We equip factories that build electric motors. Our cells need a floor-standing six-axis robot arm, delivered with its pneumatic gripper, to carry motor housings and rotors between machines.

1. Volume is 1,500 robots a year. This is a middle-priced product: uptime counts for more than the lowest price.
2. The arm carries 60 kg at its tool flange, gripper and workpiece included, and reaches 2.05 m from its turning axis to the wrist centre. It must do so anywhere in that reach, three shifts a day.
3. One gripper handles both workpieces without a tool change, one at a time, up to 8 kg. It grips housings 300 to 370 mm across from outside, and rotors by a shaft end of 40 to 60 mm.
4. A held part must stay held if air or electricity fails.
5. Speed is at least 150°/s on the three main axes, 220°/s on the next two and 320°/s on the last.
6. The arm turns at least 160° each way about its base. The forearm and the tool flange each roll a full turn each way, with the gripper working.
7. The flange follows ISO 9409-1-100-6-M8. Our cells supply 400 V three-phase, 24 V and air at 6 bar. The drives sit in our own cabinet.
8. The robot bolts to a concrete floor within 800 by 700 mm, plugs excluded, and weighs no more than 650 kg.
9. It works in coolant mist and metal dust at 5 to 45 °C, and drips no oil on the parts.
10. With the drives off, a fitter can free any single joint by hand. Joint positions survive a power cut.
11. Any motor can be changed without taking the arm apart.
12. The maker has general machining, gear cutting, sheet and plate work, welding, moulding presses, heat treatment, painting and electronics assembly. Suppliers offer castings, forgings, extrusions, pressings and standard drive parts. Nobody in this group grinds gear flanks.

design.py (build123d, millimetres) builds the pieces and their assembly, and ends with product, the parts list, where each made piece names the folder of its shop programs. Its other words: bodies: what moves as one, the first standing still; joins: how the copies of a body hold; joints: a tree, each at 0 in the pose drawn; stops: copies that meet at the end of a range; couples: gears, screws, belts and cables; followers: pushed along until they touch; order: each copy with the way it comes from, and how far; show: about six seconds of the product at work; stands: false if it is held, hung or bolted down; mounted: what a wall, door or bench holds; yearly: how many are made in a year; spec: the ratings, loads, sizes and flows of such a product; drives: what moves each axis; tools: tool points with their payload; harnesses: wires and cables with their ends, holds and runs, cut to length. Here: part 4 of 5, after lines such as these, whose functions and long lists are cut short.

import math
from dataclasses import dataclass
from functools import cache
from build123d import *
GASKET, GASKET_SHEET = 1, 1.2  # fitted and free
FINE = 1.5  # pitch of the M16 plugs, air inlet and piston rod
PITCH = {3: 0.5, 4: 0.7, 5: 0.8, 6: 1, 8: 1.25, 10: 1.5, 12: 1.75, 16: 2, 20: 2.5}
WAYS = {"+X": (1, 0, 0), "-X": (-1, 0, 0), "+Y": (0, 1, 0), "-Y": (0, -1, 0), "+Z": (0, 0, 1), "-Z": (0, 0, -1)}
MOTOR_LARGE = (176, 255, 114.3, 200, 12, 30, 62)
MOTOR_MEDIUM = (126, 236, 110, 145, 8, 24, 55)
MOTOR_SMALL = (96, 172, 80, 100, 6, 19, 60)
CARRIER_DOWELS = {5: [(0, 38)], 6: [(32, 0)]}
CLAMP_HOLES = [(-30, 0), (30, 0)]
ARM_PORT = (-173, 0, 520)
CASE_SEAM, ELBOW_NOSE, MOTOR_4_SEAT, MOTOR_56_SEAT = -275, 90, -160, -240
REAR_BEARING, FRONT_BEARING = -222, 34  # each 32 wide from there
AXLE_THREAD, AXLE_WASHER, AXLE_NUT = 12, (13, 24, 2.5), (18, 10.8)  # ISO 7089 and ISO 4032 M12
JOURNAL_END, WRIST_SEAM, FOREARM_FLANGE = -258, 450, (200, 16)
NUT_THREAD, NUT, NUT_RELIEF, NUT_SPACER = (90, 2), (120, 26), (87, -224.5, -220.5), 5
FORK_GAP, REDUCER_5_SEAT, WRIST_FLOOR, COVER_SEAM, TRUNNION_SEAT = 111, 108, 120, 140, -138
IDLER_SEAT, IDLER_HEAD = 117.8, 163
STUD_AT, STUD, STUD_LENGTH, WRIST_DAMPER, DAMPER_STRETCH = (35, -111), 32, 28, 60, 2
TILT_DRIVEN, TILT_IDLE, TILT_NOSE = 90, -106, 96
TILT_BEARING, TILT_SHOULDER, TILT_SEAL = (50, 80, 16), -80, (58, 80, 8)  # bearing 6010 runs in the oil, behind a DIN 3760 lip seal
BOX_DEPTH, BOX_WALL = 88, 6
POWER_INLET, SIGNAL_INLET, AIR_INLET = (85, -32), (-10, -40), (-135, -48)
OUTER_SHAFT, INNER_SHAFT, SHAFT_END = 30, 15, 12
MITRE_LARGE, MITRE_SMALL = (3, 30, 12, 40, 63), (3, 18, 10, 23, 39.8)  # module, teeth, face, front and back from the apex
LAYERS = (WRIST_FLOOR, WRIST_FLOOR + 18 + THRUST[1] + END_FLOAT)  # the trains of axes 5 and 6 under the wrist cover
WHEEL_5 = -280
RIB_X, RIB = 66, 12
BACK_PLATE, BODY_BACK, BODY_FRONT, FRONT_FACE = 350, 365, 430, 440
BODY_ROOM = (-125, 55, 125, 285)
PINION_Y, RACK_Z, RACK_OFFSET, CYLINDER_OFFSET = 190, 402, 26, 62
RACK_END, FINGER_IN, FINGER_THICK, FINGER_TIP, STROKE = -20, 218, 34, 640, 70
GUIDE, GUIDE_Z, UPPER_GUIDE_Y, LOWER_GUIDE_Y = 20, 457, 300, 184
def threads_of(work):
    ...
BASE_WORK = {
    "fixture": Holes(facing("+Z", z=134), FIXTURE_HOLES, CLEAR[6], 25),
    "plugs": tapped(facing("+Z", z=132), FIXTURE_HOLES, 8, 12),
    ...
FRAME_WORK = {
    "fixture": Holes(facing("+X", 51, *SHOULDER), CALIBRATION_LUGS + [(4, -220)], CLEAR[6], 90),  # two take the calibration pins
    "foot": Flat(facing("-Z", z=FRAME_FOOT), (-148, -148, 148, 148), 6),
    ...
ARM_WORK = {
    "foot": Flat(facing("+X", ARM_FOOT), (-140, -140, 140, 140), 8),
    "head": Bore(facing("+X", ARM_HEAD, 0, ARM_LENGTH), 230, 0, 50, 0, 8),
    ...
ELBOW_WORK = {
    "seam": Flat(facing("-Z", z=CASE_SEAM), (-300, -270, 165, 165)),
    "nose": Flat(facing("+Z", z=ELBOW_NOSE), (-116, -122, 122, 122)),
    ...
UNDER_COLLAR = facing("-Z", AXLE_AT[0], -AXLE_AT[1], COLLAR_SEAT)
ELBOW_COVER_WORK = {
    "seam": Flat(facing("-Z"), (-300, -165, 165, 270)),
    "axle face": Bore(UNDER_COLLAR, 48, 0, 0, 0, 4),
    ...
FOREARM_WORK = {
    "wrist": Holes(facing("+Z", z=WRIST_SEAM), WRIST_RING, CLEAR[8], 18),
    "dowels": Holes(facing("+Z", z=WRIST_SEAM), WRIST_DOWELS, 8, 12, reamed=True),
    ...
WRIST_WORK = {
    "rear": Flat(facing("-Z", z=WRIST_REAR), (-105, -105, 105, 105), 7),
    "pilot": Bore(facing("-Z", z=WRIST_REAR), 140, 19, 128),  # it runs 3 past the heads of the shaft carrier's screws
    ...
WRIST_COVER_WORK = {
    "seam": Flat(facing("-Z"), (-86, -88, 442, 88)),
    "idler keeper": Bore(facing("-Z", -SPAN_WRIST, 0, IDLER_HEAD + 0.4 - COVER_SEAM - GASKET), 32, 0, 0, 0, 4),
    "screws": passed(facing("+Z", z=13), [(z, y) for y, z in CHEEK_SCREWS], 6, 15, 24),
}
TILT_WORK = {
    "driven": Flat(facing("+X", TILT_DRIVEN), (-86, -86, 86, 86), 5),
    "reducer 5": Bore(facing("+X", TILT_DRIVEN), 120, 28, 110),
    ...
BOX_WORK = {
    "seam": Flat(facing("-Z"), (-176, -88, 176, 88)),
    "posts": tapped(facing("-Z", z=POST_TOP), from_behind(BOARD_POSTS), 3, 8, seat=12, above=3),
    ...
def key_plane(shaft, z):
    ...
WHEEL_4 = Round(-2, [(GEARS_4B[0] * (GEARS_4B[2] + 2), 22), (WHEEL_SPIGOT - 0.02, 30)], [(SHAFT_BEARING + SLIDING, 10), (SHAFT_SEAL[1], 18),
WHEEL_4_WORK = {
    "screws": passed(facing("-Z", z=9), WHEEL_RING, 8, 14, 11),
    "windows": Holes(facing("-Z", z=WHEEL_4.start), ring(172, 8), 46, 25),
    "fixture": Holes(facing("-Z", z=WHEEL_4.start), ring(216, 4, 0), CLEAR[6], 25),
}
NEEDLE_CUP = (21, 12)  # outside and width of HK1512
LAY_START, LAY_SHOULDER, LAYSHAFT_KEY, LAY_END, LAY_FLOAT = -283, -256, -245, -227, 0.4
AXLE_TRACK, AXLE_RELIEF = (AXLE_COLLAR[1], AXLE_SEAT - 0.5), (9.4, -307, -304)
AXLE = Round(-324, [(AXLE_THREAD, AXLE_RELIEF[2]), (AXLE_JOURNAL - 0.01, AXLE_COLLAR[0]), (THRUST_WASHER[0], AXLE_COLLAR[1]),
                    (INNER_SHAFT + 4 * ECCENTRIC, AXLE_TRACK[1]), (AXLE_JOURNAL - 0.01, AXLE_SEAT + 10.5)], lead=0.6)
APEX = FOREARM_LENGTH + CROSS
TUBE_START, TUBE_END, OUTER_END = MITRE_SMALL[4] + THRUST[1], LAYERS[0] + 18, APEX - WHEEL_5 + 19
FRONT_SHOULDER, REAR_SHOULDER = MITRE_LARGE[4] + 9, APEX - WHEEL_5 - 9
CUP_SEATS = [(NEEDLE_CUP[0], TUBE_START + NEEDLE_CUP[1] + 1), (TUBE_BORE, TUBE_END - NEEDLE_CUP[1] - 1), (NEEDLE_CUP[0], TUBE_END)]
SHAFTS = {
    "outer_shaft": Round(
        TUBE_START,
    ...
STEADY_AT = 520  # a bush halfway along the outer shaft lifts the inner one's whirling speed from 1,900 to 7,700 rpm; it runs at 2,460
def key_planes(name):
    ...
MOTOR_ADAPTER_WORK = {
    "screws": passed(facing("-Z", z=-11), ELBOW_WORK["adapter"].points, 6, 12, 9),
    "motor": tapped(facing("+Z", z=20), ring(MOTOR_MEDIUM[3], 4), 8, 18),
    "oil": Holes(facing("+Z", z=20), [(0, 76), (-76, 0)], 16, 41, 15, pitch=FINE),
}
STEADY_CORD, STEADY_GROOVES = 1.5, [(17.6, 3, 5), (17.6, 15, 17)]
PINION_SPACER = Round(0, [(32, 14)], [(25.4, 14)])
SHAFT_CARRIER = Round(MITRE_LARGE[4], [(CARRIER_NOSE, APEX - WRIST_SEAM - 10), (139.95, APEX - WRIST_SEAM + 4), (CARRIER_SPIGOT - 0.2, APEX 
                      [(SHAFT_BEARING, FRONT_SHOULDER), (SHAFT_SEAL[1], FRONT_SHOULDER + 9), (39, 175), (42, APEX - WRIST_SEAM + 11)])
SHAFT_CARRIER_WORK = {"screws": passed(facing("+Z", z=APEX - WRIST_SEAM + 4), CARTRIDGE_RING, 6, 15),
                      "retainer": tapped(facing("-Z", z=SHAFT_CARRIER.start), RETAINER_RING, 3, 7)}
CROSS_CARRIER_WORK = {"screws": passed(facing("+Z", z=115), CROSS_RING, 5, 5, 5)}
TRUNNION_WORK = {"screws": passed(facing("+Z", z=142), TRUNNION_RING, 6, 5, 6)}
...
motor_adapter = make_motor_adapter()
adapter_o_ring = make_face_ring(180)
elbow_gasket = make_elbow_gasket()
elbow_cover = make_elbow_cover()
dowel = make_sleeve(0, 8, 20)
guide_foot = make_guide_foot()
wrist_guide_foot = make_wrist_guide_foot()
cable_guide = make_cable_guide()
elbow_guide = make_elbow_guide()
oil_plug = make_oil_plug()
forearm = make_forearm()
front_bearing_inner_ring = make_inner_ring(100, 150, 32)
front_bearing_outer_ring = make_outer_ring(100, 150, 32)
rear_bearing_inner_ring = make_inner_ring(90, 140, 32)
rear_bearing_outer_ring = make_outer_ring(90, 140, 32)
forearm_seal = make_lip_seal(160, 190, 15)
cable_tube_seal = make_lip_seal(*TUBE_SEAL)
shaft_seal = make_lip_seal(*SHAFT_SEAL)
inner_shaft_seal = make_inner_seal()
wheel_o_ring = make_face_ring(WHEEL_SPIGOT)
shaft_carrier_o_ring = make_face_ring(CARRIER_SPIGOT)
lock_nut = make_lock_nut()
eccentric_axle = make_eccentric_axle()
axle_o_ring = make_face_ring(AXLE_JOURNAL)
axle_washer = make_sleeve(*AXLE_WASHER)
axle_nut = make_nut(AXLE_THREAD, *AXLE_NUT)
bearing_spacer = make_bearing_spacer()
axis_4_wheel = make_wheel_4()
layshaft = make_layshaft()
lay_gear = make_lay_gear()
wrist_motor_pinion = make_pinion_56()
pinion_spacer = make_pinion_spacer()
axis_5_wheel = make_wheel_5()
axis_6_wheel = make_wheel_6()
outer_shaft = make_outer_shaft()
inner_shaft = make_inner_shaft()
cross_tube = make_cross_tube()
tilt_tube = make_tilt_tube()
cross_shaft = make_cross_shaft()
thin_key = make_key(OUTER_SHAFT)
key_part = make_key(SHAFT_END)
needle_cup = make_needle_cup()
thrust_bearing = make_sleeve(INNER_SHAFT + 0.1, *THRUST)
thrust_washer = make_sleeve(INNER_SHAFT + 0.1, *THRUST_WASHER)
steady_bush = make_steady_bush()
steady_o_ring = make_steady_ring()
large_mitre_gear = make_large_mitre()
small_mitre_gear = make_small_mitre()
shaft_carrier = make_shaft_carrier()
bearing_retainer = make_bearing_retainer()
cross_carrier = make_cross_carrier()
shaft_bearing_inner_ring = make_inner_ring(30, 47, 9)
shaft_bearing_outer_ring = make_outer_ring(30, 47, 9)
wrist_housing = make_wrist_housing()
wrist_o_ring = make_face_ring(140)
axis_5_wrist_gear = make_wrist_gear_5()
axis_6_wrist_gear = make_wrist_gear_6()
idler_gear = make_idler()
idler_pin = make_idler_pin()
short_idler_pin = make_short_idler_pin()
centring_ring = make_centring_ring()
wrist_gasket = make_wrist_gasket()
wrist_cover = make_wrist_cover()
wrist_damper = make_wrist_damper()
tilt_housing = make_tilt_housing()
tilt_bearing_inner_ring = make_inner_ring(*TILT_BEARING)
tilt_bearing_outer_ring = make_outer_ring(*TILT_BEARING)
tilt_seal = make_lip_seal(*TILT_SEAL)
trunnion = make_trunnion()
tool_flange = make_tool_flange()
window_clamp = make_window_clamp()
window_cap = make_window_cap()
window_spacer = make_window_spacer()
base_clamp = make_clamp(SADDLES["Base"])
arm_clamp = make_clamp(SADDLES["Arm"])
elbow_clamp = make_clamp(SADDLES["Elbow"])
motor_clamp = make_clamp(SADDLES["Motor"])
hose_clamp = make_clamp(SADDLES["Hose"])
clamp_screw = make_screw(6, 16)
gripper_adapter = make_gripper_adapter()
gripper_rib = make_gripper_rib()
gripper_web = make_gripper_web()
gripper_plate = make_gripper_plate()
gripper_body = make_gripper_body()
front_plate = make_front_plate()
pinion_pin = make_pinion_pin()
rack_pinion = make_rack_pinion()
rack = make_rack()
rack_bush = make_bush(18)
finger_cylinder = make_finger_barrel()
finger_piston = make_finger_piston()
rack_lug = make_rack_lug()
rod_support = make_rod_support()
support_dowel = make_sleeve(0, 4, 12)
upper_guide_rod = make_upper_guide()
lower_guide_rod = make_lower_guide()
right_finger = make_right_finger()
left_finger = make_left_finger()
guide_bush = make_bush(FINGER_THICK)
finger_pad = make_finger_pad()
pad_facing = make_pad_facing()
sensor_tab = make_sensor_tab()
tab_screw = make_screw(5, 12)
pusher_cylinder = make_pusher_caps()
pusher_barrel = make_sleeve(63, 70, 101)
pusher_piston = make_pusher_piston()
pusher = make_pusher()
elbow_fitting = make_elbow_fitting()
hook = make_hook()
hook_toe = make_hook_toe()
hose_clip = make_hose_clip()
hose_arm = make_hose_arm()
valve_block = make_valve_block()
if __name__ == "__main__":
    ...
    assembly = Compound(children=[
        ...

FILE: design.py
        AT_BOX * Pos(*POWER_INLET, BOX_DEPTH) * power_socket,  # Power socket-1
        AT_BOX * Pos(*SIGNAL_INLET, BOX_DEPTH) * signal_socket,  # Signal socket-1
        AT_BOX * Pos(*AIR_INLET, BOX_DEPTH) * air_inlet,  # Air inlet-1
        *screws(AT_BOX, BOX_WORK["guard"], 4, 10, BUTTON_GUARD.thickness + GASKET),  # Panel screw
        *screws(AT_BOX, BOX_WORK["power screws"], 4, 10, 4),  # Panel screw
        *screws(AT_BOX, BOX_WORK["signal screws"], 4, 10, 4),  # Panel screw
        *screws(AT_BOX, BOX_WORK["plate"], 4, 10, PROP_PLATE.thickness),  # Panel screw
        *screws(AT_BOX, BOX_WORK["roof screws"], 4, 10, BOX_ROOF.thickness),  # Roof screw
        AT_FRAME * frame,  # Frame-1
        AT_STOP * stop_pin,  # Stop pin-1
        on(AT_STOP, "+Y", y=-30) * stop_pivot,  # Stop pivot-1
        AT_REDUCER[1] * reducer_1_case,  # Reducer 1 case-1
        AT_CARRIER[1] * reducer_1_carrier,  # Reducer 1 carrier-1
        AT_REDUCER[1] * reducer_1_input,  # Reducer 1 input-1
        *screws(AT_REDUCER[1], REDUCERS[1].case_holes, 10, 35),  # Case 1 screw
        AT_CARRIER[1] * REDUCERS[1].carrier_holes.plane.location * IN_GROOVE * carrier_1_o_ring,  # Carrier 1 O-ring-1
        AT_REDUCER[1] * up(REDUCERS[1].oring) * reducer_1_o_ring,  # Reducer 1 O-ring-1
        AT_REDUCER[2] * reducer_2_case,  # Reducer 2 case-1
        AT_CARRIER[2] * reducer_2_carrier,  # Reducer 2 carrier-1
        AT_REDUCER[2] * Rot(Z=90) * reducer_2_input,  # Reducer 2 input-1
        *screws(AT_REDUCER[2], REDUCERS[2].case_holes, 12, 45),  # Case 2 screw
        AT_REDUCER[2] * up(REDUCERS[2].oring) * reducer_2_o_ring,  # Reducer 2 O-ring-1
        AT_REDUCER[3] * reducer_3_case,  # Reducer 3 case-1
        AT_CARRIER[3] * reducer_3_carrier,  # Reducer 3 carrier-1
        AT_REDUCER[3] * reducer_3_input,  # Reducer 3 input-1
        *screws(AT_REDUCER[3], REDUCERS[3].case_holes, 10, 50),  # Case 3 screw
        AT_REDUCER[3] * up(REDUCERS[3].oring) * reducer_3_o_ring,  # Reducer 3 O-ring-1
        AT_REDUCER[5] * reducer_5_case,  # Reducer 5 case-1
        AT_CARRIER[5] * reducer_5_carrier,  # Reducer 5 carrier-1
        AT_CARRIER[5] * reducer_5_input,  # Reducer 5 input-1
        *screws(AT_REDUCER[5], REDUCERS[5].case_holes, 6, 20),  # Case 5 screw
        AT_CARRIER[5] * REDUCERS[5].carrier_holes.plane.location * IN_GROOVE * carrier_5_o_ring,  # Carrier 5 O-ring-1
        AT_REDUCER[5] * up(REDUCERS[5].oring) * reducer_5_o_ring,  # Reducer 5 O-ring-1
        AT_REDUCER[6] * reducer_6_case,  # Reducer 6 case-1
        AT_CARRIER[6] * reducer_6_carrier,  # Reducer 6 carrier-1
        AT_INPUT_6 * up(TILT_NOSE) * reducer_6_input,  # Reducer 6 input-1
        *screws(AT_REDUCER[6], REDUCERS[6].case_holes, 6, 20),  # Case 6 screw
        AT_REDUCER[6] * up(REDUCERS[6].oring) * reducer_6_o_ring,  # Reducer 6 O-ring-1
        *screws(AT_BASE, BASE_WORK["carrier"], 12, 40),  # Carrier 1 screw
        AT_FRAME * up(250) * Rot(Z=180) * centre_gear,  # Centre gear-1
        AT_ROTOR[1] * up(15) * axis_1_pinion,  # Axis 1 pinion-1
        AT_MOTOR[2] * large_motor_housing,  # Large motor housing-1
        AT_ROTOR[2] * large_motor_rotor,  # Large motor rotor-1
        AT_MOTOR[2] * large_motor_stator,  # Large motor stator-1
        AT_MOTOR[2] * large_motor_brake,  # Large motor brake-1
        AT_MOTOR[2] * large_motor_resolver,  # Large motor resolver-1
        AT_MOTOR[2] * IN_GROOVE * large_motor_o_ring,  # Large motor O-ring-1
        *screws(AT_MOTOR[2], motor_screws(MOTOR_LARGE), 12, 30),  # Large motor screw
        AT_MOTOR[1] * medium_motor_housing,  # Medium motor housing-1
        AT_MOTOR[3] * medium_motor_housing,  # Medium motor housing-2
        AT_ROTOR[1] * medium_motor_rotor,  # Medium motor rotor-1
        AT_ROTOR[3] * medium_motor_rotor,  # Medium motor rotor-2
        AT_MOTOR[1] * medium_motor_stator,  # Medium motor stator-1
        AT_MOTOR[3] * medium_motor_stator,  # Medium motor stator-2
        AT_MOTOR[1] * medium_motor_brake,  # Medium motor brake-1
        AT_MOTOR[3] * medium_motor_brake,  # Medium motor brake-2
        AT_MOTOR[1] * medium_motor_resolver,  # Medium motor resolver-1
        AT_MOTOR[3] * medium_motor_resolver,  # Medium motor resolver-2
        AT_MOTOR[1] * IN_GROOVE * medium_motor_o_ring,  # Medium motor O-ring-1
        AT_MOTOR[3] * IN_GROOVE * medium_motor_o_ring,  # Medium motor O-ring-2
        *screws(AT_MOTOR[1], motor_screws(MOTOR_MEDIUM), 8, 30),  # Medium motor screw
        *screws(AT_MOTOR[3], motor_screws(MOTOR_MEDIUM), 8, 30),  # Medium motor screw
        AT_MOTOR[4] * motor_4_housing,  # Motor 4 housing-1
        AT_ROTOR[4] * motor_4_rotor,  # Motor 4 rotor-1
        AT_MOTOR[5] * small_motor_housing,  # Small motor housing-1
        AT_MOTOR[6] * small_motor_housing,  # Small motor housing-2
        AT_ROTOR[5] * small_motor_rotor,  # Small motor rotor-1
        AT_ROTOR[6] * small_motor_rotor,  # Small motor rotor-2
        AT_MOTOR[4] * small_motor_stator,  # Small motor stator-1
        AT_MOTOR[5] * small_motor_stator,  # Small motor stator-2
        AT_MOTOR[6] * small_motor_stator,  # Small motor stator-3
        AT_MOTOR[4] * small_motor_brake,  # Small motor brake-1
        AT_MOTOR[5] * small_motor_brake,  # Small motor brake-2
        AT_MOTOR[6] * small_motor_brake,  # Small motor brake-3
        AT_MOTOR[4] * small_motor_resolver,  # Small motor resolver-1
        AT_MOTOR[5] * small_motor_resolver,  # Small motor resolver-2
        AT_MOTOR[6] * small_motor_resolver,  # Small motor resolver-3
        AT_MOTOR[4] * IN_GROOVE * small_motor_o_ring,  # Small motor O-ring-1
        AT_MOTOR[5] * IN_GROOVE * small_motor_o_ring,  # Small motor O-ring-2
        AT_MOTOR[6] * IN_GROOVE * small_motor_o_ring,  # Small motor O-ring-3
        *screws(AT_MOTOR[4], motor_screws(MOTOR_SMALL), 6, 25),  # Small motor screw
        *screws(AT_MOTOR[5], motor_screws(MOTOR_SMALL), 6, 25),  # Small motor screw
        *screws(AT_MOTOR[6], motor_screws(MOTOR_SMALL), 6, 25),  # Small motor screw
        AT_ARM * lower_arm,  # Lower arm-1
        *screws(AT_ARM, ARM_WORK["horseshoe"], 12, 55),  # Carrier 2 screw
        *screws(AT_ARM, ARM_WORK["window"], 12, 55),  # Carrier 2 screw
        *screws(AT_ARM, ARM_WORK["carrier"], 10, 40),  # Carrier 3 screw
        *[place * damper for place in AT_DAMPERS],  # Damper
        AT_BUMPERS[0] * bumper,  # Bumper-1
        AT_BUMPERS[1] * bumper,  # Bumper-2
        AT_BUMPERS[0] * damper_sleeve,  # Damper sleeve-1
        *[place * damper_sleeve for place in AT_BUMPERS[1:] + AT_DAMPERS],  # Damper sleeve
        AT_BUMPERS[0] * up(6) * damper_screw,  # Damper screw-1
        *[place * up(6) * damper_screw for place in AT_BUMPERS[1:] + AT_DAMPERS],  # Damper screw
        on(AT_ARM, "+X", *ARM_PORT) * port_cap,  # Port cap-1
        AT_ELBOW * elbow_housing,  # Elbow housing-1
        AT_ADAPTER * motor_adapter,  # Motor adapter-1
        AT_ELBOW * ELBOW_WORK["adapter O-ring"].plane.location * IN_GROOVE * adapter_o_ring,  # Adapter O-ring-1
        *screws(AT_ADAPTER, MOTOR_ADAPTER_WORK["screws"], 6, 20),  # Adapter screw
        AT_ELBOW * up(CASE_SEAM - GASKET) * elbow_gasket,  # Elbow gasket-1
        AT_ELBOW_COVER * elbow_cover,  # Elbow cover-1
        *screws(AT_ELBOW_COVER, ELBOW_COVER_WORK["screws"], 6, 25),  # Elbow cover screw
        *[AT_ELBOW * place * dowel for place in ELBOW_WORK["dowels"].places(-11)],  # Dowel
        *[AT_FOREARM * place * dowel for place in FOREARM_WORK["dowels"].places(-11)],  # Dowel
        *[AT_TOOL * place * dowel for place in TOOL_FLANGE_WORK["dowel"].places(-10)],  # Dowel
        *[AT_TOOL * Pos(x, y, TOOL_FLANGE.start - 10) * dowel for x, y in CARRIER_DOWELS[6]],  # Dowel
        *[AT_WRIST * place * dowel for place in WRIST_WORK["carrier dowel"].places(-22)],  # Dowel
        AT_GUIDE * guide_foot,  # Guide foot-1
        AT_WRIST_GUIDE * wrist_guide_foot,  # Wrist guide foot-1
        AT_GUIDE * Pos(11, 30, GUIDE_FOOT.thickness - GUIDE_WIRE / 2) * elbow_guide,  # Elbow guide-1
        AT_WRIST_GUIDE * Pos((GUIDE_HEEL - 9) / 2, 6, 13) * Rot(Z=90 + GUIDE_LEAN) * cable_guide,  # Cable guide-1
        *screws(AT_ELBOW, ELBOW_WORK["guide"], 8, 35, GUIDE_FOOT.thickness),  # Guide screw
        *screws(AT_WRIST_GUIDE, WRIST_GUIDE_FOOT.work["screw"], 8, 25),  # Wrist guide screw
        *[AT_FRAME * place * oil_plug for place in FRAME_WORK["oil 1"].places() + FRAME_WORK["oil level 1"].places() + FRAME_WORK["oil 2"].places()],  # Oil plug
        *[AT_ELBOW * place * oil_plug for place in ELBOW_WORK["oil"].places()],  # Oil plug
        *[AT_WRIST * place * oil_plug for place in WRIST_WORK["oil"].places() + WRIST_WORK["drain"].places()],  # Oil plug
        *[AT_ADAPTER * place * oil_plug for place in MOTOR_ADAPTER_WORK["oil"].places()],  # Oil plug
        *[AT_ELBOW_COVER * place * oil_plug for place in ELBOW_COVER_WORK["oil"].places()],  # Oil plug
        *[AT_TILT * place * oil_plug for place in TILT_WORK["oil"].places()],  # Oil plug
        *[AT_BASE * place * oil_plug for place in BASE_WORK["drain"].places()],  # Oil plug
        AT_FOREARM * forearm,  # Forearm-1
        AT_ELBOW * up(FRONT_BEARING) * front_bearing_inner_ring,  # Front bearing inner ring-1
        AT_ELBOW * up(FRONT_BEARING) * front_bearing_outer_ring,  # Front bearing outer ring-1
        AT_ELBOW * up(REAR_BEARING) * rear_bearing_inner_ring,  # Rear bearing inner ring-1
        AT_ELBOW * up(REAR_BEARING) * rear_bearing_outer_ring,  # Rear bearing outer ring-1
        on(AT_ELBOW, "-Z", z=ELBOW_NOSE - 2) * forearm_seal,  # Forearm seal-1
        on(AT_FRAME, "-Z", z=294) * cable_tube_seal,  # Cable tube seal-1

        AT_FOREARM * up(REAR_BEARING - NUT_SPACER) * bearing_spacer,  # Bearing spacer-1
        AT_FOREARM * up(REAR_BEARING - NUT_SPACER - NUT[1]) * lock_nut,  # Lock nut-1
        on(AT_FOREARM, "-Z", z=JOURNAL_END) * IN_GROOVE * wheel_o_ring,  # Wheel O-ring-1
        AT_FOREARM * FOREARM_WORK["carrier"].plane.location * IN_GROOVE * shaft_carrier_o_ring,  # Shaft carrier O-ring-1
        on(AT_SHAFTS, "-Z", z=SHAFT_CARRIER.inside[1][1]) * shaft_seal,  # Shaft seal-1
        on(AT_FOREARM, "-Z", z=WHEEL_5 + WHEEL_4.inside[1][1]) * shaft_seal,  # Shaft seal-2
        AT_SHAFTS * up(CUP_SEATS[0][1]) * inner_shaft_seal,  # Inner shaft seal-1
        AT_AXLE * eccentric_axle,  # Eccentric axle-1
        AT_ELBOW_COVER * UNDER_COLLAR.location * IN_GROOVE * axle_o_ring,  # Axle O-ring-1
        AT_AXLE_NUT * axle_washer,  # Axle washer-1
        AT_AXLE_NUT * up(AXLE_WASHER[2]) * axle_nut,  # Axle nut-1
        AT_FOREARM * up(WHEEL_5) * axis_4_wheel,  # Axis 4 wheel-1
        *screws(AT_FOREARM * up(WHEEL_5), WHEEL_4_WORK["screws"], 8, 30),  # Wheel screw
        AT_LAYSHAFT * layshaft,  # Layshaft-1
        AT_LAYSHAFT * up(LAY_SHOULDER) * lay_gear,  # Lay gear-1
        AT_ROTOR[5] * up(15) * wrist_motor_pinion,  # Wrist motor pinion-1
        AT_ROTOR[6] * up(15 + PINION_SPACER.outside[0][1]) * wrist_motor_pinion,  # Wrist motor pinion-2
        AT_ROTOR[6] * up(15) * pinion_spacer,  # Pinion spacer-1
        AT_SHAFTS * up(APEX - WHEEL_5) * axis_5_wheel,  # Axis 5 wheel-1
        AT_SHAFTS * up(SHAFTS["inner_shaft"].outside[-1][1]) * Rot(X=180) * axis_6_wheel,  # Axis 6 wheel-1
        AT_SHAFTS * outer_shaft,  # Outer shaft-1
        AT_SHAFTS * inner_shaft,  # Inner shaft-1
        AT_CROSS * cross_tube,  # Cross tube-1
        AT_AXIS_5 * tilt_tube,  # Tilt tube-1
        AT_CROSS * cross_shaft,  # Cross shaft-1
        AT_AXIS_5 * cross_shaft,  # Cross shaft-2
        *[AT_SHAFTS * seat.location * thin_key for seat in key_planes("outer_shaft")],  # Thin key
        *[AT_CROSS * seat.location * thin_key for seat in key_planes("cross_tube")],  # Thin key
        *[AT_AXIS_5 * seat.location * thin_key for seat in key_planes("tilt_tube")],  # Thin key
        AT_LAYSHAFT * key_plane(OUTER_SHAFT, LAYSHAFT_KEY).location * thin_key,  # Thin key-7
        *[AT_SHAFTS * seat.location * key_part for seat in key_planes("inner_shaft")],  # Key
        *[AT_CROSS * seat.location * key_part for seat in key_planes("cross_shaft")],  # Key
        *[AT_AXIS_5 * seat.location * key_part for seat in key_planes("cross_shaft")],  # Key
        *[AT_SHAFTS * up(z) * needle_cup for z in (TUBE_START, OUTER_END - NEEDLE_CUP[1])],  # Needle cup
        *[AT_CROSS * up(z) * needle_cup for z in (TUBE_START, TUBE_END - NEEDLE_CUP[1])],  # Needle cup
        *[AT_AXIS_5 * up(z) * needle_cup for z in (TUBE_START, TUBE_END - NEEDLE_CUP[1])],  # Needle cup
        *[place * IDLER_CUP * needle_cup for place in AT_IDLERS],  # Needle cup
        *[AT_LAYSHAFT * up(z) * needle_cup for z in (LAY_START + 0.5, LAY_END - NEEDLE_CUP[1] - 0.5)],  # Needle cup
        *[AT_SHAFTS * up(z) * thrust_bearing for z in (MITRE_SMALL[4], OUTER_END)],  # Thrust bearing
        *[place * up(z) * thrust_bearing for place in (AT_CROSS, AT_AXIS_5) for z in (MITRE_SMALL[4], TUBE_END)],  # Thrust bearing
        *[place * thrust_washer for place in AT_WASHERS],  # Thrust washer
        *[AT_SHAFTS * up(STEADY_AT + (start + end) / 2) * steady_o_ring for d, start, end in STEADY_GROOVES],  # Steady O-ring
        AT_SHAFTS * up(STEADY_AT) * steady_bush,  # Steady bush-1
        AT_SHAFTS * large_mitre_gear,  # Large mitre gear-1
        AT_CROSS * large_mitre_gear,  # Large mitre gear-2
        AT_SHAFTS * small_mitre_gear,  # Small mitre gear-1
        AT_CROSS * small_mitre_gear,  # Small mitre gear-2
        AT_AXIS_5 * small_mitre_gear,  # Small mitre gear-3
        AT_INPUT_6 * small_mitre_gear,  # Small mitre gear-4
        AT_SHAFTS * shaft_carrier,  # Shaft carrier-1
        *screws(AT_FOREARM, FOREARM_WORK["carrier"], 6, 25, 14),  # Shaft carrier screw
        on(AT_SHAFTS, "-Z", z=SHAFT_CARRIER.start) * bearing_retainer,  # Bearing retainer-1
        *screws(AT_SHAFTS, SHAFT_CARRIER_WORK["retainer"], 3, 8, BEARING_RETAINER.thickness),  # Retainer screw
        AT_CROSS * cross_carrier,  # Cross carrier-1
        *screws(AT_CROSS, CROSS_CARRIER_WORK["screws"], 5, 16),  # Cross carrier screw
        *[AT_SHAFTS * up(z) * shaft_bearing_inner_ring for z in (MITRE_LARGE[4], REAR_SHOULDER)],  # Shaft bearing inner ring
        *[AT_CROSS * up(z) * shaft_bearing_inner_ring for z in (MITRE_LARGE[4], WRIST_FLOOR - 9)],  # Shaft bearing inner ring
        *[AT_SHAFTS * up(z) * shaft_bearing_outer_ring for z in (MITRE_LARGE[4], REAR_SHOULDER)],  # Shaft bearing outer ring
        *[AT_CROSS * up(z) * shaft_bearing_outer_ring for z in (MITRE_LARGE[4], WRIST_FLOOR - 9)],  # Shaft bearing outer ring
        AT_WRIST * wrist_housing,  # Wrist housing-1
        AT_WRIST * WRIST_WORK["O-ring"].plane.location * IN_GROOVE * wrist_o_ring,  # Wrist O-ring-1
        *screws(AT_WRIST, WRIST_WORK["forearm"], 8, 30, 16),  # Wrist screw
        AT_CROSS * up(LAYERS[0]) * axis_5_wrist_gear,  # Axis 5 wrist gear-1
        AT_AXIS_5 * up(LAYERS[0]) * axis_5_wrist_gear,  # Axis 5 wrist gear-2
        AT_CROSS * up(LAYERS[1]) * axis_6_wrist_gear,  # Axis 6 wrist gear-1
        AT_AXIS_5 * up(LAYERS[1]) * axis_6_wrist_gear,  # Axis 6 wrist gear-2
        *[place * idler_gear for place in AT_IDLERS],  # Idler gear
        AT_IDLER * up(IDLER_SEAT) * idler_pin,  # Idler pin-1
        *[place * short_idler_pin for place in AT_PIN.values()],  # Short idler pin
        AT_AXIS_5 * centring_ring,  # Centring ring-1
        AT_AXIS_5 * up(COVER_SEAM) * wrist_gasket,  # Wrist gasket-1
        AT_WRIST_COVER * wrist_cover,  # Wrist cover-1
        *screws(AT_WRIST_COVER, WRIST_COVER_WORK["screws"], 6, 25),  # Wrist cover screw
        *screws(AT_WRIST, WRIST_WORK["carrier"], 6, 20),  # Carrier 5 screw
        on(AT_WRIST, "-X", STUD_LENGTH - FORK_GAP, *STUD_AT) * wrist_damper,  # Wrist damper-1
        AT_TILT * tilt_housing,  # Tilt housing-1
        on(AT_WRIST, "-X", TILT_SHOULDER) * tilt_bearing_inner_ring,  # Tilt bearing inner ring-1
        on(AT_WRIST, "-X", TILT_SHOULDER) * tilt_bearing_outer_ring,  # Tilt bearing outer ring-1
        on(AT_TILT, "+X", TILT_IDLE + 0.8) * tilt_seal,  # Tilt seal-1
        on(AT_WRIST, "-X") * trunnion,  # Trunnion-1
        *screws(on(AT_WRIST, "-X"), TRUNNION_WORK["screws"], 6, 16),  # Trunnion screw
        AT_TOOL * tool_flange,  # Tool flange-1
        *screws(AT_TOOL, TOOL_FLANGE_WORK["screws"], 6, 16),  # Carrier 6 screw
        AT_WINDOW * cable_seal,  # Cable seal-1
        AT_WINDOW * window_clamp,  # Window clamp-1
        AT_WINDOW * window_cap,  # Window cap-1
        *[AT_FRAME * place * window_spacer for place in FRAME_WORK["window clamp"].places()],  # Window spacer
        *screws(AT_WINDOW, WINDOW_CLAMP.work["screws"], 6, 40),  # Window screw
        *screws(AT_WINDOW, WINDOW_CAP.work["screws"], 5, 25),  # Window cap screw
        *[AT_CLAMP[f"motor {n}"] * motor_clamp for n in (1, 2, 3)],  # Motor clamp
        AT_CLAMP["base"] * base_clamp,  # Base clamp-1
        AT_CLAMP["frame"] * arm_clamp,  # Arm clamp-1
        AT_CLAMP["arm 0"] * arm_clamp,  # Arm clamp-2
        AT_CLAMP["arm 1"] * arm_clamp,  # Arm clamp-3
        AT_CLAMP["elbow 0"] * elbow_clamp,  # Elbow clamp-1
        AT_CLAMP["elbow 1"] * elbow_clamp,  # Elbow clamp-2
        AT_CLAMP["wrist"] * hose_clamp,  # Hose clamp-1
        AT_CLAMP["cheek"] * hose_clamp,  # Hose clamp-2
        AT_CLAMP["gripper"] * hose_clamp,  # Hose clamp-3
        *[AT_CLAMP["base"] * Pos(*at, CLAMP_FOOT) * clamp_screw for at in CLAMP_HOLES],  # Clamp screw
        *[AT_CLAMP["frame"] * Pos(*at, CLAMP_FOOT) * clamp_screw for at in CLAMP_HOLES],  # Clamp screw
        *[AT_CLAMP["arm 0"] * Pos(*at, CLAMP_FOOT) * clamp_screw for at in CLAMP_HOLES],  # Clamp screw
        *[AT_CLAMP["arm 1"] * Pos(*at, CLAMP_FOOT) * clamp_screw for at in CLAMP_HOLES],  # Clamp screw
        *[AT_CLAMP["elbow 0"] * Pos(*at, CLAMP_FOOT) * clamp_screw for at in CLAMP_HOLES],  # Clamp screw
        *[AT_CLAMP["elbow 1"] * Pos(*at, CLAMP_FOOT) * clamp_screw for at in CLAMP_HOLES],  # Clamp screw
        *[AT_CLAMP["wrist"] * Pos(*at, CLAMP_FOOT) * clamp_screw for at in CLAMP_HOLES],  # Clamp screw
        *[AT_CLAMP["cheek"] * Pos(*at, CLAMP_FOOT) * clamp_screw for at in CLAMP_HOLES],  # Clamp screw
        *[AT_CLAMP["gripper"] * Pos(*at, CLAMP_FOOT) * clamp_screw for at in CLAMP_HOLES],  # Clamp screw
        *[AT_CLAMP[f"motor {n}"] * Pos(*at, CLAMP_FOOT) * clamp_screw for n in (1, 2, 3) for at in CLAMP_HOLES],  # Clamp screw
        AT_TOOL * gripper_adapter,  # Gripper adapter-1
        *screws(AT_TOOL, GRIPPER_ADAPTER_WORK["screws"], 8, 25),  # Tool screw
        *[sideways(x + RIB / 2) * gripper_rib for x in (RIB_X, -RIB_X)],  # Gripper rib
        *screws(AT_TOOL, GRIPPER_ADAPTER_WORK["ribs"], 6, 30),  # Rib screw
        *screws(AT_TOOL * up(BACK_PLATE), GRIPPER_PLATE.work["ribs"], 6, 30),  # Rib screw
        AT_WEB * gripper_web,  # Gripper web-1
        *screws(AT_WEB, GRIPPER_WEB.work["+X"], 6, 25, RIB),  # Web screw
        *screws(AT_WEB, GRIPPER_WEB.work["-X"], 6, 25, RIB),  # Web screw
        AT_TOOL * up(BACK_PLATE) * gripper_plate,  # Gripper plate-1
        AT_TOOL * up(BODY_BACK) * gripper_body,  # Gripper body-1
        *screws(AT_TOOL * up(BACK_PLATE), GRIPPER_PLATE.work["body"], 8, 25),  # Body screw
        AT_TOOL * up(BODY_FRONT) * front_plate,  # Front plate-1
        *screws(AT_TOOL * up(BODY_FRONT), FRONT_PLATE.work["screws"], 6, 16),  # Front screw
        AT_TOOL * Pos(0, PINION_Y) * pinion_pin,  # Pinion pin-1
        AT_TOOL * Pos(0, PINION_Y) * rack_pinion,  # Rack pinion-1
        AT_JAW[0] * Pos(0, -RACK_OFFSET) * rack,  # Rack-1
        AT_JAW[1] * Pos(0, -RACK_OFFSET) * rack,  # Rack-2
        *[on(jaw, "+X", BODY_ROOM[2], -RACK_OFFSET) * rack_bush for jaw in AT_JAW],  # Rack bush
        *[place * finger_cylinder for place in AT_FINGER_CYLINDER],  # Finger cylinder
        AT_FINGER_CYLINDER[0] * finger_piston,  # Finger piston-1
        AT_FINGER_CYLINDER[1] * finger_piston,  # Finger piston-2
        AT_LUG[0] * rack_lug,  # Rack lug-1
        AT_LUG[1] * rack_lug,  # Rack lug-2
        *screws(AT_LUG[0], RACK_LUG.work["screws"], 8, 20),  # Lug screw
        *screws(AT_LUG[1], RACK_LUG.work["screws"], 8, 20),  # Lug screw
        *screws(AT_TOOL * up(BODY_BACK), GRIPPER_BODY.work["cylinder +X"], 8, 20),  # Cylinder screw
        *screws(AT_TOOL * up(BODY_BACK), GRIPPER_BODY.work["cylinder -X"], 8, 20),  # Cylinder screw
        *[place * rod_support for place in AT_SUPPORTS],  # Rod support
        *[AT_TOOL * up(BODY_FRONT) * place * support_dowel for place in FRONT_PLATE.work["dowels"].places(-6)],  # Support dowel
        *screws(AT_TOOL * up(BODY_FRONT), FRONT_PLATE.work["supports"], 6, 35, 26),  # Support screw
        on(AT_TOOL, "+X", 0, UPPER_GUIDE_Y, GUIDE_Z) * upper_guide_rod,  # Upper guide rod-1
        on(AT_TOOL, "+X", 0, LOWER_GUIDE_Y, GUIDE_Z) * lower_guide_rod,  # Lower guide rod-1
        AT_FINGER[0] * right_finger,  # Right finger-1
        AT_FINGER[1] * left_finger,  # Left finger-1
        *[on(place, "+X", -FINGER_THICK / 2, 0, GUIDE_Z - FRONT_FACE) * guide_bush for place in AT_SUPPORTS],  # Guide bush
        AT_FINGER[0] * Pos(GUIDE_Z, UPPER_GUIDE_Y) * guide_bush,  # Guide bush-6
        *screws(AT_FINGER[0], RIGHT_FINGER.work["rack"], 8, 30),  # Finger screw
        *screws(AT_FINGER[1], LEFT_FINGER.work["rack"], 8, 30),  # Finger screw
        AT_PAD[0] * finger_pad,  # Finger pad-1
        AT_PAD[1] * finger_pad,  # Finger pad-2
        AT_PAD[0] * up(FINGER_PAD.thickness) * pad_facing,  # Pad facing-1
        AT_PAD[1] * up(FINGER_PAD.thickness) * pad_facing,  # Pad facing-2
        *screws(AT_PAD[0], FINGER_PAD.work["screws"], 5, 16),  # Pad screw
        *screws(AT_PAD[1], FINGER_PAD.work["screws"], 5, 16),  # Pad screw
        *[place * sensor_tab for place in AT_TABS[:2]],  # Sensor tab
        *[place * sensor_tab for place in AT_TABS[2:]],  # Sensor tab
        *[place * up(SENSOR_TAB.thickness) * tab_screw for place in AT_TABS[:2]],  # Tab screw
        *[place * up(SENSOR_TAB.thickness) * tab_screw for place in AT_TABS[2:]],  # Tab screw
        AT_PUSHER * pusher_cylinder,  # Pusher cylinder-1
        AT_PUSHER * up(32) * pusher_barrel,  # Pusher barrel-1
        AT_PUSHER * pusher_piston,  # Pusher piston-1
        *screws(AT_TOOL * up(BACK_PLATE), GRIPPER_PLATE.work["cylinder"], 6, 25),  # Pusher screw
        on(AT_PUSHER, "-Z", z=237) * pusher,  # Pusher-1
        *[place * elbow_fitting for place in AT_FITTINGS],  # Elbow fitting
        AT_HOOK * hook,  # Hook-1
        *screws(AT_HOOK, HOOK.work["screws"], 10, 20),  # Hook screw
        AT_TOE * hook_toe,  # Hook toe-1
        *screws(AT_TOE, HOOK_TOE.work["screws"], 8, 25),  # Toe screw
        AT_CLIP * hose_clip,  # Hose clip-1
        *screws(AT_CLIP, HOSE_CLIP.work["screws"], 5, 20),  # Clip screw
        AT_HOSE_ARM * hose_arm,  # Hose arm-1
        *screws(AT_HOSE_ARM, HOSE_ARM_WORK["screw"], 8, 25, RIB),  # Hose arm screw
        AT_VALVE * valve_block,  # Valve block-1
        *screws(AT_VALVE, VALVE_SCREWS, 6, 20),  # Valve screw
    ])


# ================================================================ the product
IRON, CAST_ALLOY, ALLOY, SHEET_ALLOY = "ductile iron", "aluminium A356", "aluminium 6061-T6", "aluminium 5052-H32"
STEEL, C45, CASE_STEEL, ALLOY_STEEL, SHAFTING = "structural steel S355", "steel C45", "case-hardening steel 16MnCr5", "alloy steel 42CrMo4", "hardened shaft steel"
RACE_STEEL, ACETAL, NBR = "bearing steel 100Cr6", "acetal (POM)", "rubber NBR"
ORANGE, BLACK_PAINT, BLACK, BRIGHT = "#f8602c paint", "#2a2626 paint", "blackened steel", "steel"
BLACK_ALLOY, PALE, CREAM, RUBBER = "#1e1d1f anodised aluminium", "#c9c6b8 anodised aluminium", "#ddd3b8 plastic", "black rubber"
MOTOR_NAMES = {size: f"AC servo motor 400 V, {stall} Nm at stall, {peak} Nm peak, 5000 rpm, with resolver and 24 V brake"
               for size, stall, peak in (("large", 22, 60), ("medium", 13, 36), ("small", 4.5, 13))}
REDUCER_NAMES = {1: "hollow cycloidal reducer 1500 Nm, tilting moment 7000 Nm", 2: "cycloidal reducer 3100 Nm", 3: "cycloidal reducer 1500 Nm",
                 5: "hollow cycloidal reducer 268 Nm", 6: "cycloidal reducer 122 Nm"}
FINGER_CYLINDER, PUSHER_CYLINDER = "double-acting air cylinder 40 x 70", "double-acting tie-rod air cylinder 63 x 70"


def made(folder, material, finish, work=None, studs=()):
    return {"folder": folder, "material": material, "finish": finish, "threads": [*threads_of(work or {}), *studs]}


def bought(name, finish=None, grams=None, **more):
    return {word: value for word, value in {"bought": name, "finish": finish, "grams": grams, **more}.items() if value}


def stud(size, start, end, pitch=None):
    return {"male": True, "d": size, "pitch": pitch or PITCH[size], "from": [0, 0, start], "to": [0, 0, end]}


def copies(name, last, first=1):
    return [f"{name}-{k}" for k in range(first, last + 1)]


def point(place, x=0, y=0, z=0):
    return list((place * Pos(x, y, z)).position)


def shift(place, x=0, y=0, z=0):
    return list((place * Pos(x, y, z)).position - place.position)


def toward(place, way="+Z"):
    return shift(place, *WAYS[way])


PIECES = {
    "Pedestal foot": made("pedestal_foot", STEEL, ORANGE),
    "Pedestal tube": made("pedestal_tube", STEEL, ORANGE),
    "Pedestal top": made("pedestal_top", STEEL, ORANGE, PEDESTAL_TOP.work),
    "Pedestal gusset": made("pedestal_gusset", STEEL, ORANGE),
    "Base": made("base", IRON, ORANGE, BASE_WORK),
    "Base washer": bought("ISO7089 M16"),
    "Base bolt": bought("ISO4762 M16x60", BLACK),
    "Base plug": bought("ISO4026 M8x8", ORANGE),
    "Bottom gasket": made("bottom_gasket", NBR, RUBBER),
    "Bottom cover": made("bottom_cover", STEEL, ORANGE),
    "Bottom screw": bought("ISO7380 M6x12"),
    "Cable tube": made("cable_tube", C45, BRIGHT),
    "Tube liner": made("tube_liner", ACETAL, "black plastic"),
    "Cable tube screw": bought("ISO4762 M5x16", BLACK),
    "Cable tube O-ring": bought("ORING 78x2", RUBBER),
    "Box gasket": made("box_gasket", NBR, RUBBER),
    "Connector box": made("connector_box", CAST_ALLOY, ORANGE, BOX_WORK),
    "Box screw": bought("ISO4762 M6x80", BLACK),
    "Box roof": made("box_roof", SHEET_ALLOY, ORANGE),
    "Button skin": made("button_skin", NBR, RUBBER),
    "Button guard": made("button_guard", ACETAL, "black plastic"),
    "Prop plate": made("prop_plate", SHEET_ALLOY, "#f2c21a paint"),
    "Brake board": made("brake_board", "FR4", "green plastic"),
    "Measuring board": made("measuring_board", "FR4", "green plastic"),
    "Board screw": bought("ISO4762 M3x8", BLACK),
    "Earth washer": bought("toothed lock washer DIN 6798 A 5.3", "zinc steel", 0.3),
    "Earth screw": bought("ISO4762 M5x10", BLACK),
    "Power socket": bought("heavy-duty bulkhead socket, size 16 B, 32 poles, 500 V 16 A", "grey paint", 260),
    "Signal socket": bought("M23 flange socket, 12 poles", "nickel", 60),
    "Air inlet": bought("bulkhead push-in fitting M16x1.5, 8 mm hose", "nickel", 40, threads=[stud(16, 0, -8, FINE)]),
    "Panel screw": bought("ISO4762 M4x10", BLACK),
    "Roof screw": bought("ISO4762 M4x10", BLACK),
    "Frame": made("frame", IRON, ORANGE, FRAME_WORK),
    "Stop pin": made("stop_pin", ALLOY_STEEL, "zinc steel"),
    "Stop pivot": bought("hardened dowel with extractor thread ISO 8735 12 x 60", BRIGHT, 50),
    "Reducer 1 case": bought(REDUCER_NAMES[1], ORANGE, 8400),
    "Reducer 1 carrier": bought(REDUCER_NAMES[1], BLACK, 16500, threads=REDUCERS[1].carrier_holes.threads()),
    "Reducer 1 input": bought(REDUCER_NAMES[1], BRIGHT, 1600),
    "Case 1 screw": bought("ISO4762 M10x35", BLACK),
    "Carrier 1 O-ring": bought("ORING 148x2", RUBBER),
    "Reducer 1 O-ring": bought("ORING 235x3", RUBBER),
    "Reducer 2 case": bought(REDUCER_NAMES[2], ORANGE, 15000),
    "Reducer 2 carrier": bought(REDUCER_NAMES[2], BLACK, 28500, threads=REDUCERS[2].carrier_holes.threads()),
    "Reducer 2 input": bought(REDUCER_NAMES[2], BRIGHT, 900),
    "Case 2 screw": bought("ISO4762 M12x45", BLACK),
    "Reducer 2 O-ring": bought("ORING 279x3", RUBBER),
    "Reducer 3 case": bought(REDUCER_NAMES[3], ORANGE, 11000),
    "Reducer 3 carrier": bought(REDUCER_NAMES[3], BLACK, 14500, threads=REDUCERS[3].carrier_holes.threads()),
    "Reducer 3 input": bought(REDUCER_NAMES[3], BRIGHT, 550),
    "Case 3 screw": bought("ISO4762 M10x50", BLACK),
    "Reducer 3 O-ring": bought("ORING 215x3", RUBBER),

    "Reducer 5 case": bought(REDUCER_NAMES[5], ORANGE, 2400),
    "Reducer 5 carrier": bought(REDUCER_NAMES[5], BLACK, 2400, threads=REDUCERS[5].carrier_holes.threads()),
    "Reducer 5 input": bought(REDUCER_NAMES[5], BRIGHT, 330),
    "Case 5 screw": bought("ISO4762 M6x20", BLACK),
    "Carrier 5 O-ring": bought("ORING 86x2", RUBBER),
    "Reducer 5 O-ring": bought("ORING 115x3", RUBBER),
    "Reducer 6 case": bought(REDUCER_NAMES[6], ORANGE, 1700),
    "Reducer 6 carrier": bought(REDUCER_NAMES[6], BLACK, 1500, threads=REDUCERS[6].carrier_holes.threads()),
    "Reducer 6 input": bought(REDUCER_NAMES[6], BRIGHT, 260),
    "Case 6 screw": bought("ISO4762 M6x20", BLACK),
    "Reducer 6 O-ring": bought("ORING 95x3", RUBBER),
    "Carrier 1 screw": bought("ISO4762 M12x40", BLACK),
    "Centre gear": made("centre_gear", ALLOY_STEEL, BRIGHT),
    "Axis 1 pinion": made("pinion_1", ALLOY_STEEL, BRIGHT),
    "Large motor housing": bought(MOTOR_NAMES["large"], ORANGE, 6000, threads=threads_of(motor_saddles(MOTOR_LARGE))),
    "Large motor rotor": bought(MOTOR_NAMES["large"], BRIGHT, 4500),
    "Large motor stator": bought(MOTOR_NAMES["large"], "copper", 8500),
    "Large motor brake": bought(MOTOR_NAMES["large"], BLACK, 2500),
    "Large motor resolver": bought(MOTOR_NAMES["large"], "aluminium", 400),
    "Large motor O-ring": bought("ORING 118x2", RUBBER),
    "Large motor screw": bought("ISO4762 M12x30", BLACK),
    "Medium motor housing": bought(MOTOR_NAMES["medium"], ORANGE, 2700, threads=threads_of(motor_saddles(MOTOR_MEDIUM))),
    "Medium motor rotor": bought(MOTOR_NAMES["medium"], BRIGHT, 2200),
    "Medium motor stator": bought(MOTOR_NAMES["medium"], "copper", 3900),
    "Medium motor brake": bought(MOTOR_NAMES["medium"], BLACK, 1200),
    "Medium motor resolver": bought(MOTOR_NAMES["medium"], "aluminium", 300),
    "Medium motor O-ring": bought("ORING 114x2", RUBBER),
    "Medium motor screw": bought("ISO4762 M8x30", BLACK),
    "Motor 4 housing": bought(MOTOR_NAMES["small"], ORANGE, 1350),
    "Motor 4 rotor": bought(MOTOR_NAMES["small"], BRIGHT, 980),
    "Small motor housing": bought(MOTOR_NAMES["small"], ORANGE, 1200),
    "Small motor rotor": bought(MOTOR_NAMES["small"], BRIGHT, 900),
    "Small motor stator": bought(MOTOR_NAMES["small"], "copper", 1600),
    "Small motor brake": bought(MOTOR_NAMES["small"], BLACK, 650),
    "Small motor resolver": bought(MOTOR_NAMES["small"], "aluminium", 200),
    "Small motor O-ring": bought("ORING 84x2", RUBBER),
    "Small motor screw": bought("ISO4762 M6x25", BLACK),
    "Lower arm": made("lower_arm", IRON, ORANGE, ARM_WORK),
    "Carrier 2 screw": bought("ISO4762 M12x55", BLACK),
    "Carrier 3 screw": bought("ISO4762 M10x40", BLACK),
    "Damper": made("damper", NBR, "#e8e4d8 rubber"),
    "Bumper": made("bumper", NBR, RUBBER),
    "Damper sleeve": bought("flanged compression limiter M6, 8 x 6", "zinc steel", 2),
    "Damper screw": bought("ISO4762 M6x16"),
    "Port cap": made("port_cap", NBR, RUBBER),
    "Elbow housing": made("elbow_housing", CAST_ALLOY, ORANGE, ELBOW_WORK),
    "Motor adapter": made("motor_adapter", ALLOY, ORANGE, MOTOR_ADAPTER_WORK),
    "Adapter O-ring": bought("ORING 180x2", RUBBER),
    "Adapter screw": bought("ISO4762 M6x20", BLACK),
    "Elbow gasket": made("elbow_gasket", NBR, RUBBER),
    "Elbow cover": made("elbow_cover", CAST_ALLOY, ORANGE),
    "Elbow cover screw": bought("ISO4762 M6x25", ORANGE),
    "Dowel": bought("ISO2338 8x20"),
    "Guide foot": made("guide_foot", STEEL, BLACK_PAINT),
    "Wrist guide foot": made("wrist_guide_foot", STEEL, BLACK_PAINT),
    "Cable guide": made("cable_guide", STEEL, BLACK_PAINT),
    "Elbow guide": made("elbow_guide", STEEL, BLACK_PAINT),
    "Guide screw": bought("ISO4762 M8x35", BLACK),
    "Wrist guide screw": bought("ISO4762 M8x25", BLACK),
    "Oil plug": bought("screw plug DIN 908 M16x1.5 with bonded seal", ORANGE, 25, threads=[stud(16, 0, -11, FINE)]),
    "Forearm": made("forearm", IRON, ORANGE, FOREARM_WORK, [stud(NUT_THREAD[0], JOURNAL_END, NUT_RELIEF[1], NUT_THREAD[1])]),
    "Front bearing inner ring": bought("taper roller bearing 32020 X", BRIGHT, 800),
    "Front bearing outer ring": bought("taper roller bearing 32020 X", BRIGHT, 1100),
    "Rear bearing inner ring": bought("taper roller bearing 32018 X", BRIGHT, 730),
    "Rear bearing outer ring": bought("taper roller bearing 32018 X", BRIGHT, 1020),
    "Forearm seal": bought("radial shaft seal 160 x 190 x 15", RUBBER, 150, material=NBR),
    "Cable tube seal": bought("radial shaft seal with dust lip 75 x 95 x 10", RUBBER, 35, material=NBR),
    "Shaft seal": bought("radial shaft seal 32 x 42 x 7", RUBBER, 7, material=NBR),
    "Inner shaft seal": bought("radial shaft seal for needle cups G 15 x 21 x 3", RUBBER, 1.3, material=NBR),
    "Wheel O-ring": bought("ORING 52x2", RUBBER),
    "Shaft carrier O-ring": bought("ORING 92x2", RUBBER),
    "Lock nut": bought("precision lock nut M90 x 2 with three locking screws", BLACK, 930, threads=[{**stud(NUT_THREAD[0], 0, NUT[1], NUT_THREAD[1]), "male": False}]),
    "Eccentric axle": made("eccentric_axle", RACE_STEEL, BRIGHT, studs=[stud(AXLE_THREAD, AXLE.start, AXLE_RELIEF[1])]),
    "Axle O-ring": bought("ORING 14x2", RUBBER),
    "Axle washer": bought("ISO7089 M12"),
    "Axle nut": bought("ISO4032 M12"),
    "Bearing spacer": made("bearing_spacer", C45, BRIGHT),
    "Axis 4 wheel": made("wheel_4", ALLOY_STEEL, BRIGHT),
    "Wheel screw": bought("ISO4762 M8x30", BLACK),
    "Layshaft": made("layshaft", CASE_STEEL, BRIGHT),
    "Lay gear": made("lay_gear", ALLOY_STEEL, BRIGHT),
    "Wrist motor pinion": made("pinion_56", ALLOY_STEEL, BRIGHT),
    "Pinion spacer": made("pinion_spacer", C45, BRIGHT),
    "Axis 5 wheel": made("wheel_5", ALLOY_STEEL, BRIGHT),
    "Axis 6 wheel": made("wheel_6", ALLOY_STEEL, BRIGHT),
    "Outer shaft": made("outer_shaft", ALLOY_STEEL, BRIGHT),
    "Inner shaft": made("inner_shaft", SHAFTING, BRIGHT),
    "Cross tube": made("cross_tube", ALLOY_STEEL, BRIGHT),
    "Tilt tube": made("tilt_tube", ALLOY_STEEL, BRIGHT),
    "Cross shaft": made("cross_shaft", SHAFTING, BRIGHT),
    "Thin key": bought("parallel key DIN 6885-3 A 6 x 4 x 14", BRIGHT, 3),
    "Key": bought("parallel key DIN 6885 A 4 x 4 x 12", BRIGHT, 1.4),
    "Needle cup": bought("drawn cup needle bearing HK1512", BRIGHT, 11),
    "Thrust bearing": bought("needle thrust bearing AXK 1528 between two AS 1528 washers", BRIGHT, 11),
    "Thrust washer": bought("sintered bronze thrust washer 15 x 28 x 1.5", "bronze", 5),
    "Steady bush": made("steady_bush", "phosphor bronze", "bronze"),
    "Steady O-ring": bought("ORING 17x1.5", RUBBER),
    "Large mitre gear": made("large_mitre", ALLOY_STEEL, BRIGHT),
    "Small mitre gear": made("small_mitre", ALLOY_STEEL, BRIGHT),
    "Shaft carrier": made("shaft_carrier", ALLOY, "aluminium"),
    "Shaft carrier screw": bought("ISO4762 M6x25", BLACK),
    "Bearing retainer": made("bearing_retainer", STEEL, BRIGHT),
    "Retainer screw": bought("ISO4762 M3x8", BLACK),
    "Cross carrier": made("cross_carrier", ALLOY, "aluminium"),
    "Cross carrier screw": bought("ISO4762 M5x16", BLACK),
    "Shaft bearing inner ring": bought("deep groove ball bearing 6906 C3", BRIGHT, 18),
    "Shaft bearing outer ring": bought("deep groove ball bearing 6906 C3", BRIGHT, 32),
    "Wrist housing": made("wrist_housing", CAST_ALLOY, ORANGE, WRIST_WORK),
    "Wrist O-ring": bought("ORING 140x2", RUBBER),
    "Wrist screw": bought("ISO4762 M8x30", ORANGE),
    "Axis 5 wrist gear": made("wrist_gear_5", ALLOY_STEEL, BRIGHT),
    "Axis 6 wrist gear": made("wrist_gear_6", ALLOY_STEEL, BRIGHT),
    "Idler gear": made("idler", ALLOY_STEEL, BRIGHT),
    "Idler pin": made("idler_pin", CASE_STEEL, BRIGHT),
    "Short idler pin": made("short_idler_pin", CASE_STEEL, BRIGHT),
    "Centring ring": made("centring_ring", C45, BRIGHT),
    "Wrist gasket": made("wrist_gasket", NBR, RUBBER),
    "Wrist cover": made("wrist_cover", CAST_ALLOY, ORANGE),
    "Wrist cover screw": bought("ISO4762 M6x25", BLACK),
    "Carrier 5 screw": bought("ISO4762 M6x20", BLACK),
    "Wrist damper": made("wrist_damper", NBR, RUBBER),
    "Tilt housing": made("tilt_housing", CAST_ALLOY, ORANGE, TILT_WORK),
    "Tilt bearing inner ring": bought("deep groove ball bearing 6010 C4", BRIGHT, 95),
    "Tilt bearing outer ring": bought("deep groove ball bearing 6010 C4", BRIGHT, 165),  # its fit takes 0.028 of 0.03 to 0.05 of play
    "Tilt seal": bought("radial shaft seal with dust lip 58 x 80 x 8", RUBBER, 28, material=NBR),
    "Trunnion": made("trunnion", C45, ORANGE),
    "Trunnion screw": bought("ISO4762 M6x16", BLACK),
    "Tool flange": made("tool_flange", ALLOY_STEEL, BRIGHT, TOOL_FLANGE_WORK),
    "Carrier 6 screw": bought("ISO4762 M6x16", BLACK),
    "Cable seal": made("cable_seal", NBR, RUBBER),
    "Window clamp": made("window_clamp", ACETAL, "black plastic", WINDOW_CLAMP.work),
    "Window cap": made("window_cap", ACETAL, "black plastic"),
    "Window spacer": bought("steel shoulder spacer 6.4 x 9 x 16, collar 14 x 10", "zinc steel", 13),
    "Window screw": bought("ISO4762 M6x40", BLACK),
    "Window cap screw": bought("ISO4762 M5x25", BLACK),
    "Base clamp": bought("rubber-lined saddle clamp 36", "zinc steel", 70),
    "Arm clamp": bought("rubber-lined saddle clamp 28", "zinc steel", 60),
    "Elbow clamp": bought("rubber-lined saddle clamp 26", ORANGE, 55),
    "Motor clamp": bought("silicone-lined saddle clamp 17", "zinc steel", 50),
    "Hose clamp": bought("rubber-lined saddle clamp 12", BLACK, 45),
    "Clamp screw": bought("ISO4762 M6x16"),
    "Gripper adapter": made("gripper_adapter", ALLOY, BLACK_ALLOY),
    "Tool screw": bought("ISO4762 M8x25", BLACK),
    "Gripper rib": made("gripper_rib", ALLOY, BLACK_ALLOY, GRIPPER_RIB.work),
    "Rib screw": bought("ISO4762 M6x30", BLACK),
    "Gripper web": made("gripper_web", ALLOY, BLACK_ALLOY, GRIPPER_WEB.work),
    "Web screw": bought("ISO4762 M6x25", BLACK),
    "Gripper plate": made("gripper_plate", ALLOY, BLACK_ALLOY),
    "Gripper body": made("gripper_body", ALLOY, PALE, GRIPPER_BODY.work),
    "Body screw": bought("ISO4762 M8x25", BLACK),
    "Front plate": made("front_plate", ALLOY, PALE, FRONT_PLATE.work),
    "Front screw": bought("ISO4762 M6x16", BLACK),
    "Pinion pin": made("pinion_pin", C45, BRIGHT),
    "Rack pinion": made("rack_pinion", "phosphor bronze", "bronze"),
    "Rack": made("rack", C45, BLACK, RACK_WORK),
    "Rack bush": bought("sintered bronze bush 20 x 24 x 18", "bronze", 18),
    "Finger cylinder": bought(FINGER_CYLINDER, "aluminium", 220, threads=threads_of(FINGER_BARREL_WORK)),
    "Finger piston": bought(FINGER_CYLINDER, "chrome", 120, threads=threads_of(FINGER_PISTON_WORK)),
    "Rack lug": made("rack_lug", STEEL, BLACK),
    "Lug screw": bought("ISO4762 M8x20", BLACK),
    "Cylinder screw": bought("ISO4762 M8x20", BLACK),
    "Rod support": made("rod_support", ALLOY, BLACK_ALLOY),
    "Support screw": bought("ISO4762 M6x35", BLACK),
    "Support dowel": bought("ISO2338 4x12"),
    "Upper guide rod": made("upper_guide", SHAFTING, "chrome"),
    "Lower guide rod": made("lower_guide", SHAFTING, "chrome"),
    "Right finger": made("right_finger", ALLOY, BLACK_ALLOY, RIGHT_FINGER.work),
    "Left finger": made("left_finger", ALLOY, BLACK_ALLOY, LEFT_FINGER.work),
    "Guide bush": bought("sintered bronze bush 20 x 24 x 34", "bronze", 33),
    "Finger screw": bought("ISO4762 M8x30", BLACK),
    "Finger pad": made("finger_pad", ALLOY, PALE),
    "Pad facing": made("pad_facing", NBR, "#ddd3b8 rubber"),
    "Pad screw": bought("ISO4762 M5x16", BLACK),
    "Sensor tab": made("sensor_tab", STEEL, BLACK),
    "Tab screw": bought("ISO4762 M5x12", BLACK),
    "Pusher cylinder": bought(PUSHER_CYLINDER, "dark grey paint", 1000, threads=threads_of(PUSHER_CAPS_WORK)),
    "Pusher barrel": bought(PUSHER_CYLINDER, PALE, 200),
    "Pusher piston": bought(PUSHER_CYLINDER, "chrome", 450, threads=[stud(16, 237, 269, FINE)]),
    "Pusher screw": bought("ISO4762 M6x25", BLACK),
    "Pusher": made("pusher", ACETAL, "#b8a898 plastic", PUSHER_WORK),
    "Elbow fitting": bought("push-in elbow with flow restrictor M12, 8 mm hose", CREAM, 25, threads=[stud(12, 0, -8)]),
    "Hook": made("hook", ALLOY, BLACK_ALLOY, HOOK.work),
    "Hook screw": bought("ISO4762 M10x20", BLACK),
    "Hook toe": made("hook_toe", STEEL, BLACK),
    "Toe screw": bought("ISO4762 M8x25", BLACK),
    "Hose clip": made("hose_clip", ACETAL, "black plastic"),
    "Clip screw": bought("ISO4762 M5x20", BLACK),
    "Hose arm": made("hose_arm", ALLOY, BLACK_ALLOY, HOSE_ARM_WORK),
    "Hose arm screw": bought("ISO4762 M8x25", BLACK),
    "Valve block": bought("valve block, two bistable 5/2 double-solenoid valves with adjustable exhaust restrictors, behind a check valve, 24 V 2 W", "black plastic", 650),
    "Valve screw": bought("ISO4762 M6x20", BLACK),
}
BODIES = {
    "base": ["Pedestal foot-1", "Pedestal tube-1", "Pedestal top-1", *copies("Pedestal gusset", 3), "Base-1", *copies("Base bolt", 6),
        *copies("Base washer", 6), *copies("Base plug", 8), "Bottom gasket-1", "Bottom cover-1", *copies("Bottom screw", 9),
        "Cable tube-1", "Tube liner-1", "Oil plug-12", "Earth washer-2", "Earth screw-2",
        *copies("Cable tube screw", 3), "Cable tube O-ring-1", "Box gasket-1", "Connector box-1", *copies("Box screw", 6), "Box roof-1",
        "Button skin-1", "Button guard-1", "Prop plate-1", "Brake board-1", "Measuring board-1", *copies("Board screw", 10), "Earth washer-1",
        "Earth screw-1", "Power socket-1", "Signal socket-1", "Air inlet-1", *copies("Panel screw", 12), *copies("Roof screw", 2),
        "Reducer 1 carrier-1", "Carrier 1 O-ring-1", *copies("Carrier 1 screw", 12), "Bumper-1", "Damper sleeve-1", "Damper screw-1",
        "Base clamp-1", *copies("Clamp screw", 2)],
    "frame": ["Frame-1", "Stop pivot-1", "Reducer 1 case-1", *copies("Case 1 screw", 16), "Reducer 1 O-ring-1", "Reducer 2 case-1",
        *copies("Case 2 screw", 16), "Reducer 2 O-ring-1", "Large motor housing-1", "Large motor stator-1", "Large motor brake-1",
        "Large motor resolver-1", "Large motor O-ring-1", *copies("Large motor screw", 4), "Medium motor housing-1",
        "Medium motor stator-1", "Medium motor brake-1", "Medium motor resolver-1", "Medium motor O-ring-1",
        *copies("Medium motor screw", 4), *copies("Oil plug", 4), "Cable tube seal-1", *copies("Motor clamp", 2), "Arm clamp-1",
        *copies("Clamp screw", 4, 3), *copies("Clamp screw", 22, 19), "Window clamp-1", "Window cap-1", *copies("Window spacer", 2),
        *copies("Window screw", 2), *copies("Window cap screw", 2), "Cable seal-1"],
    "stop pin": ["Stop pin-1"],
    "centre gear": ["Reducer 1 input-1", "Centre gear-1"],
    "lower arm": ["Reducer 2 carrier-1", "Reducer 3 carrier-1", "Lower arm-1", *copies("Carrier 2 screw", 17), *copies("Carrier 3 screw", 16),
        *copies("Damper", 4), "Bumper-2", *copies("Damper sleeve", 6, 2), *copies("Damper screw", 6, 2), "Port cap-1",
        *copies("Arm clamp", 3, 2), *copies("Clamp screw", 8, 5)],
    "rotor 2": ["Reducer 2 input-1", "Large motor rotor-1"],
    "elbow": ["Reducer 3 case-1", *copies("Case 3 screw", 12), "Reducer 3 O-ring-1", "Medium motor housing-2", "Medium motor stator-2",
        "Medium motor brake-2", "Medium motor resolver-2", "Medium motor O-ring-2", *copies("Medium motor screw", 8, 5),
        "Motor 4 housing-1", *copies("Small motor housing", 2), *copies("Small motor stator", 3), *copies("Small motor brake", 3),
        *copies("Small motor resolver", 3), *copies("Small motor O-ring", 3), *copies("Small motor screw", 12), "Elbow housing-1",
        "Motor adapter-1", "Adapter O-ring-1", *copies("Adapter screw", 4), "Elbow gasket-1", "Elbow cover-1",
        *copies("Elbow cover screw", 11), *copies("Dowel", 2), "Guide foot-1", "Elbow guide-1", "Guide screw-1", "Motor clamp-3",
        *copies("Clamp screw", 24, 23), "Eccentric axle-1", "Axle O-ring-1", "Axle washer-1", "Axle nut-1", *copies("Short idler pin", 2),
        *copies("Thrust washer", 9, 4), "Oil plug-5", *copies("Oil plug", 10, 8), "Front bearing outer ring-1", "Rear bearing outer ring-1", "Forearm seal-1",
        *copies("Elbow clamp", 2), *copies("Clamp screw", 12, 9)],
    "rotor 3": ["Reducer 3 input-1", "Medium motor rotor-2"],
    "tilt": ["Reducer 5 case-1", *copies("Case 5 screw", 12), "Reducer 5 O-ring-1", "Reducer 6 case-1", *copies("Case 6 screw", 8),
        "Reducer 6 O-ring-1", "Tilt housing-1", "Tilt bearing outer ring-1", "Tilt seal-1", "Oil plug-11"],
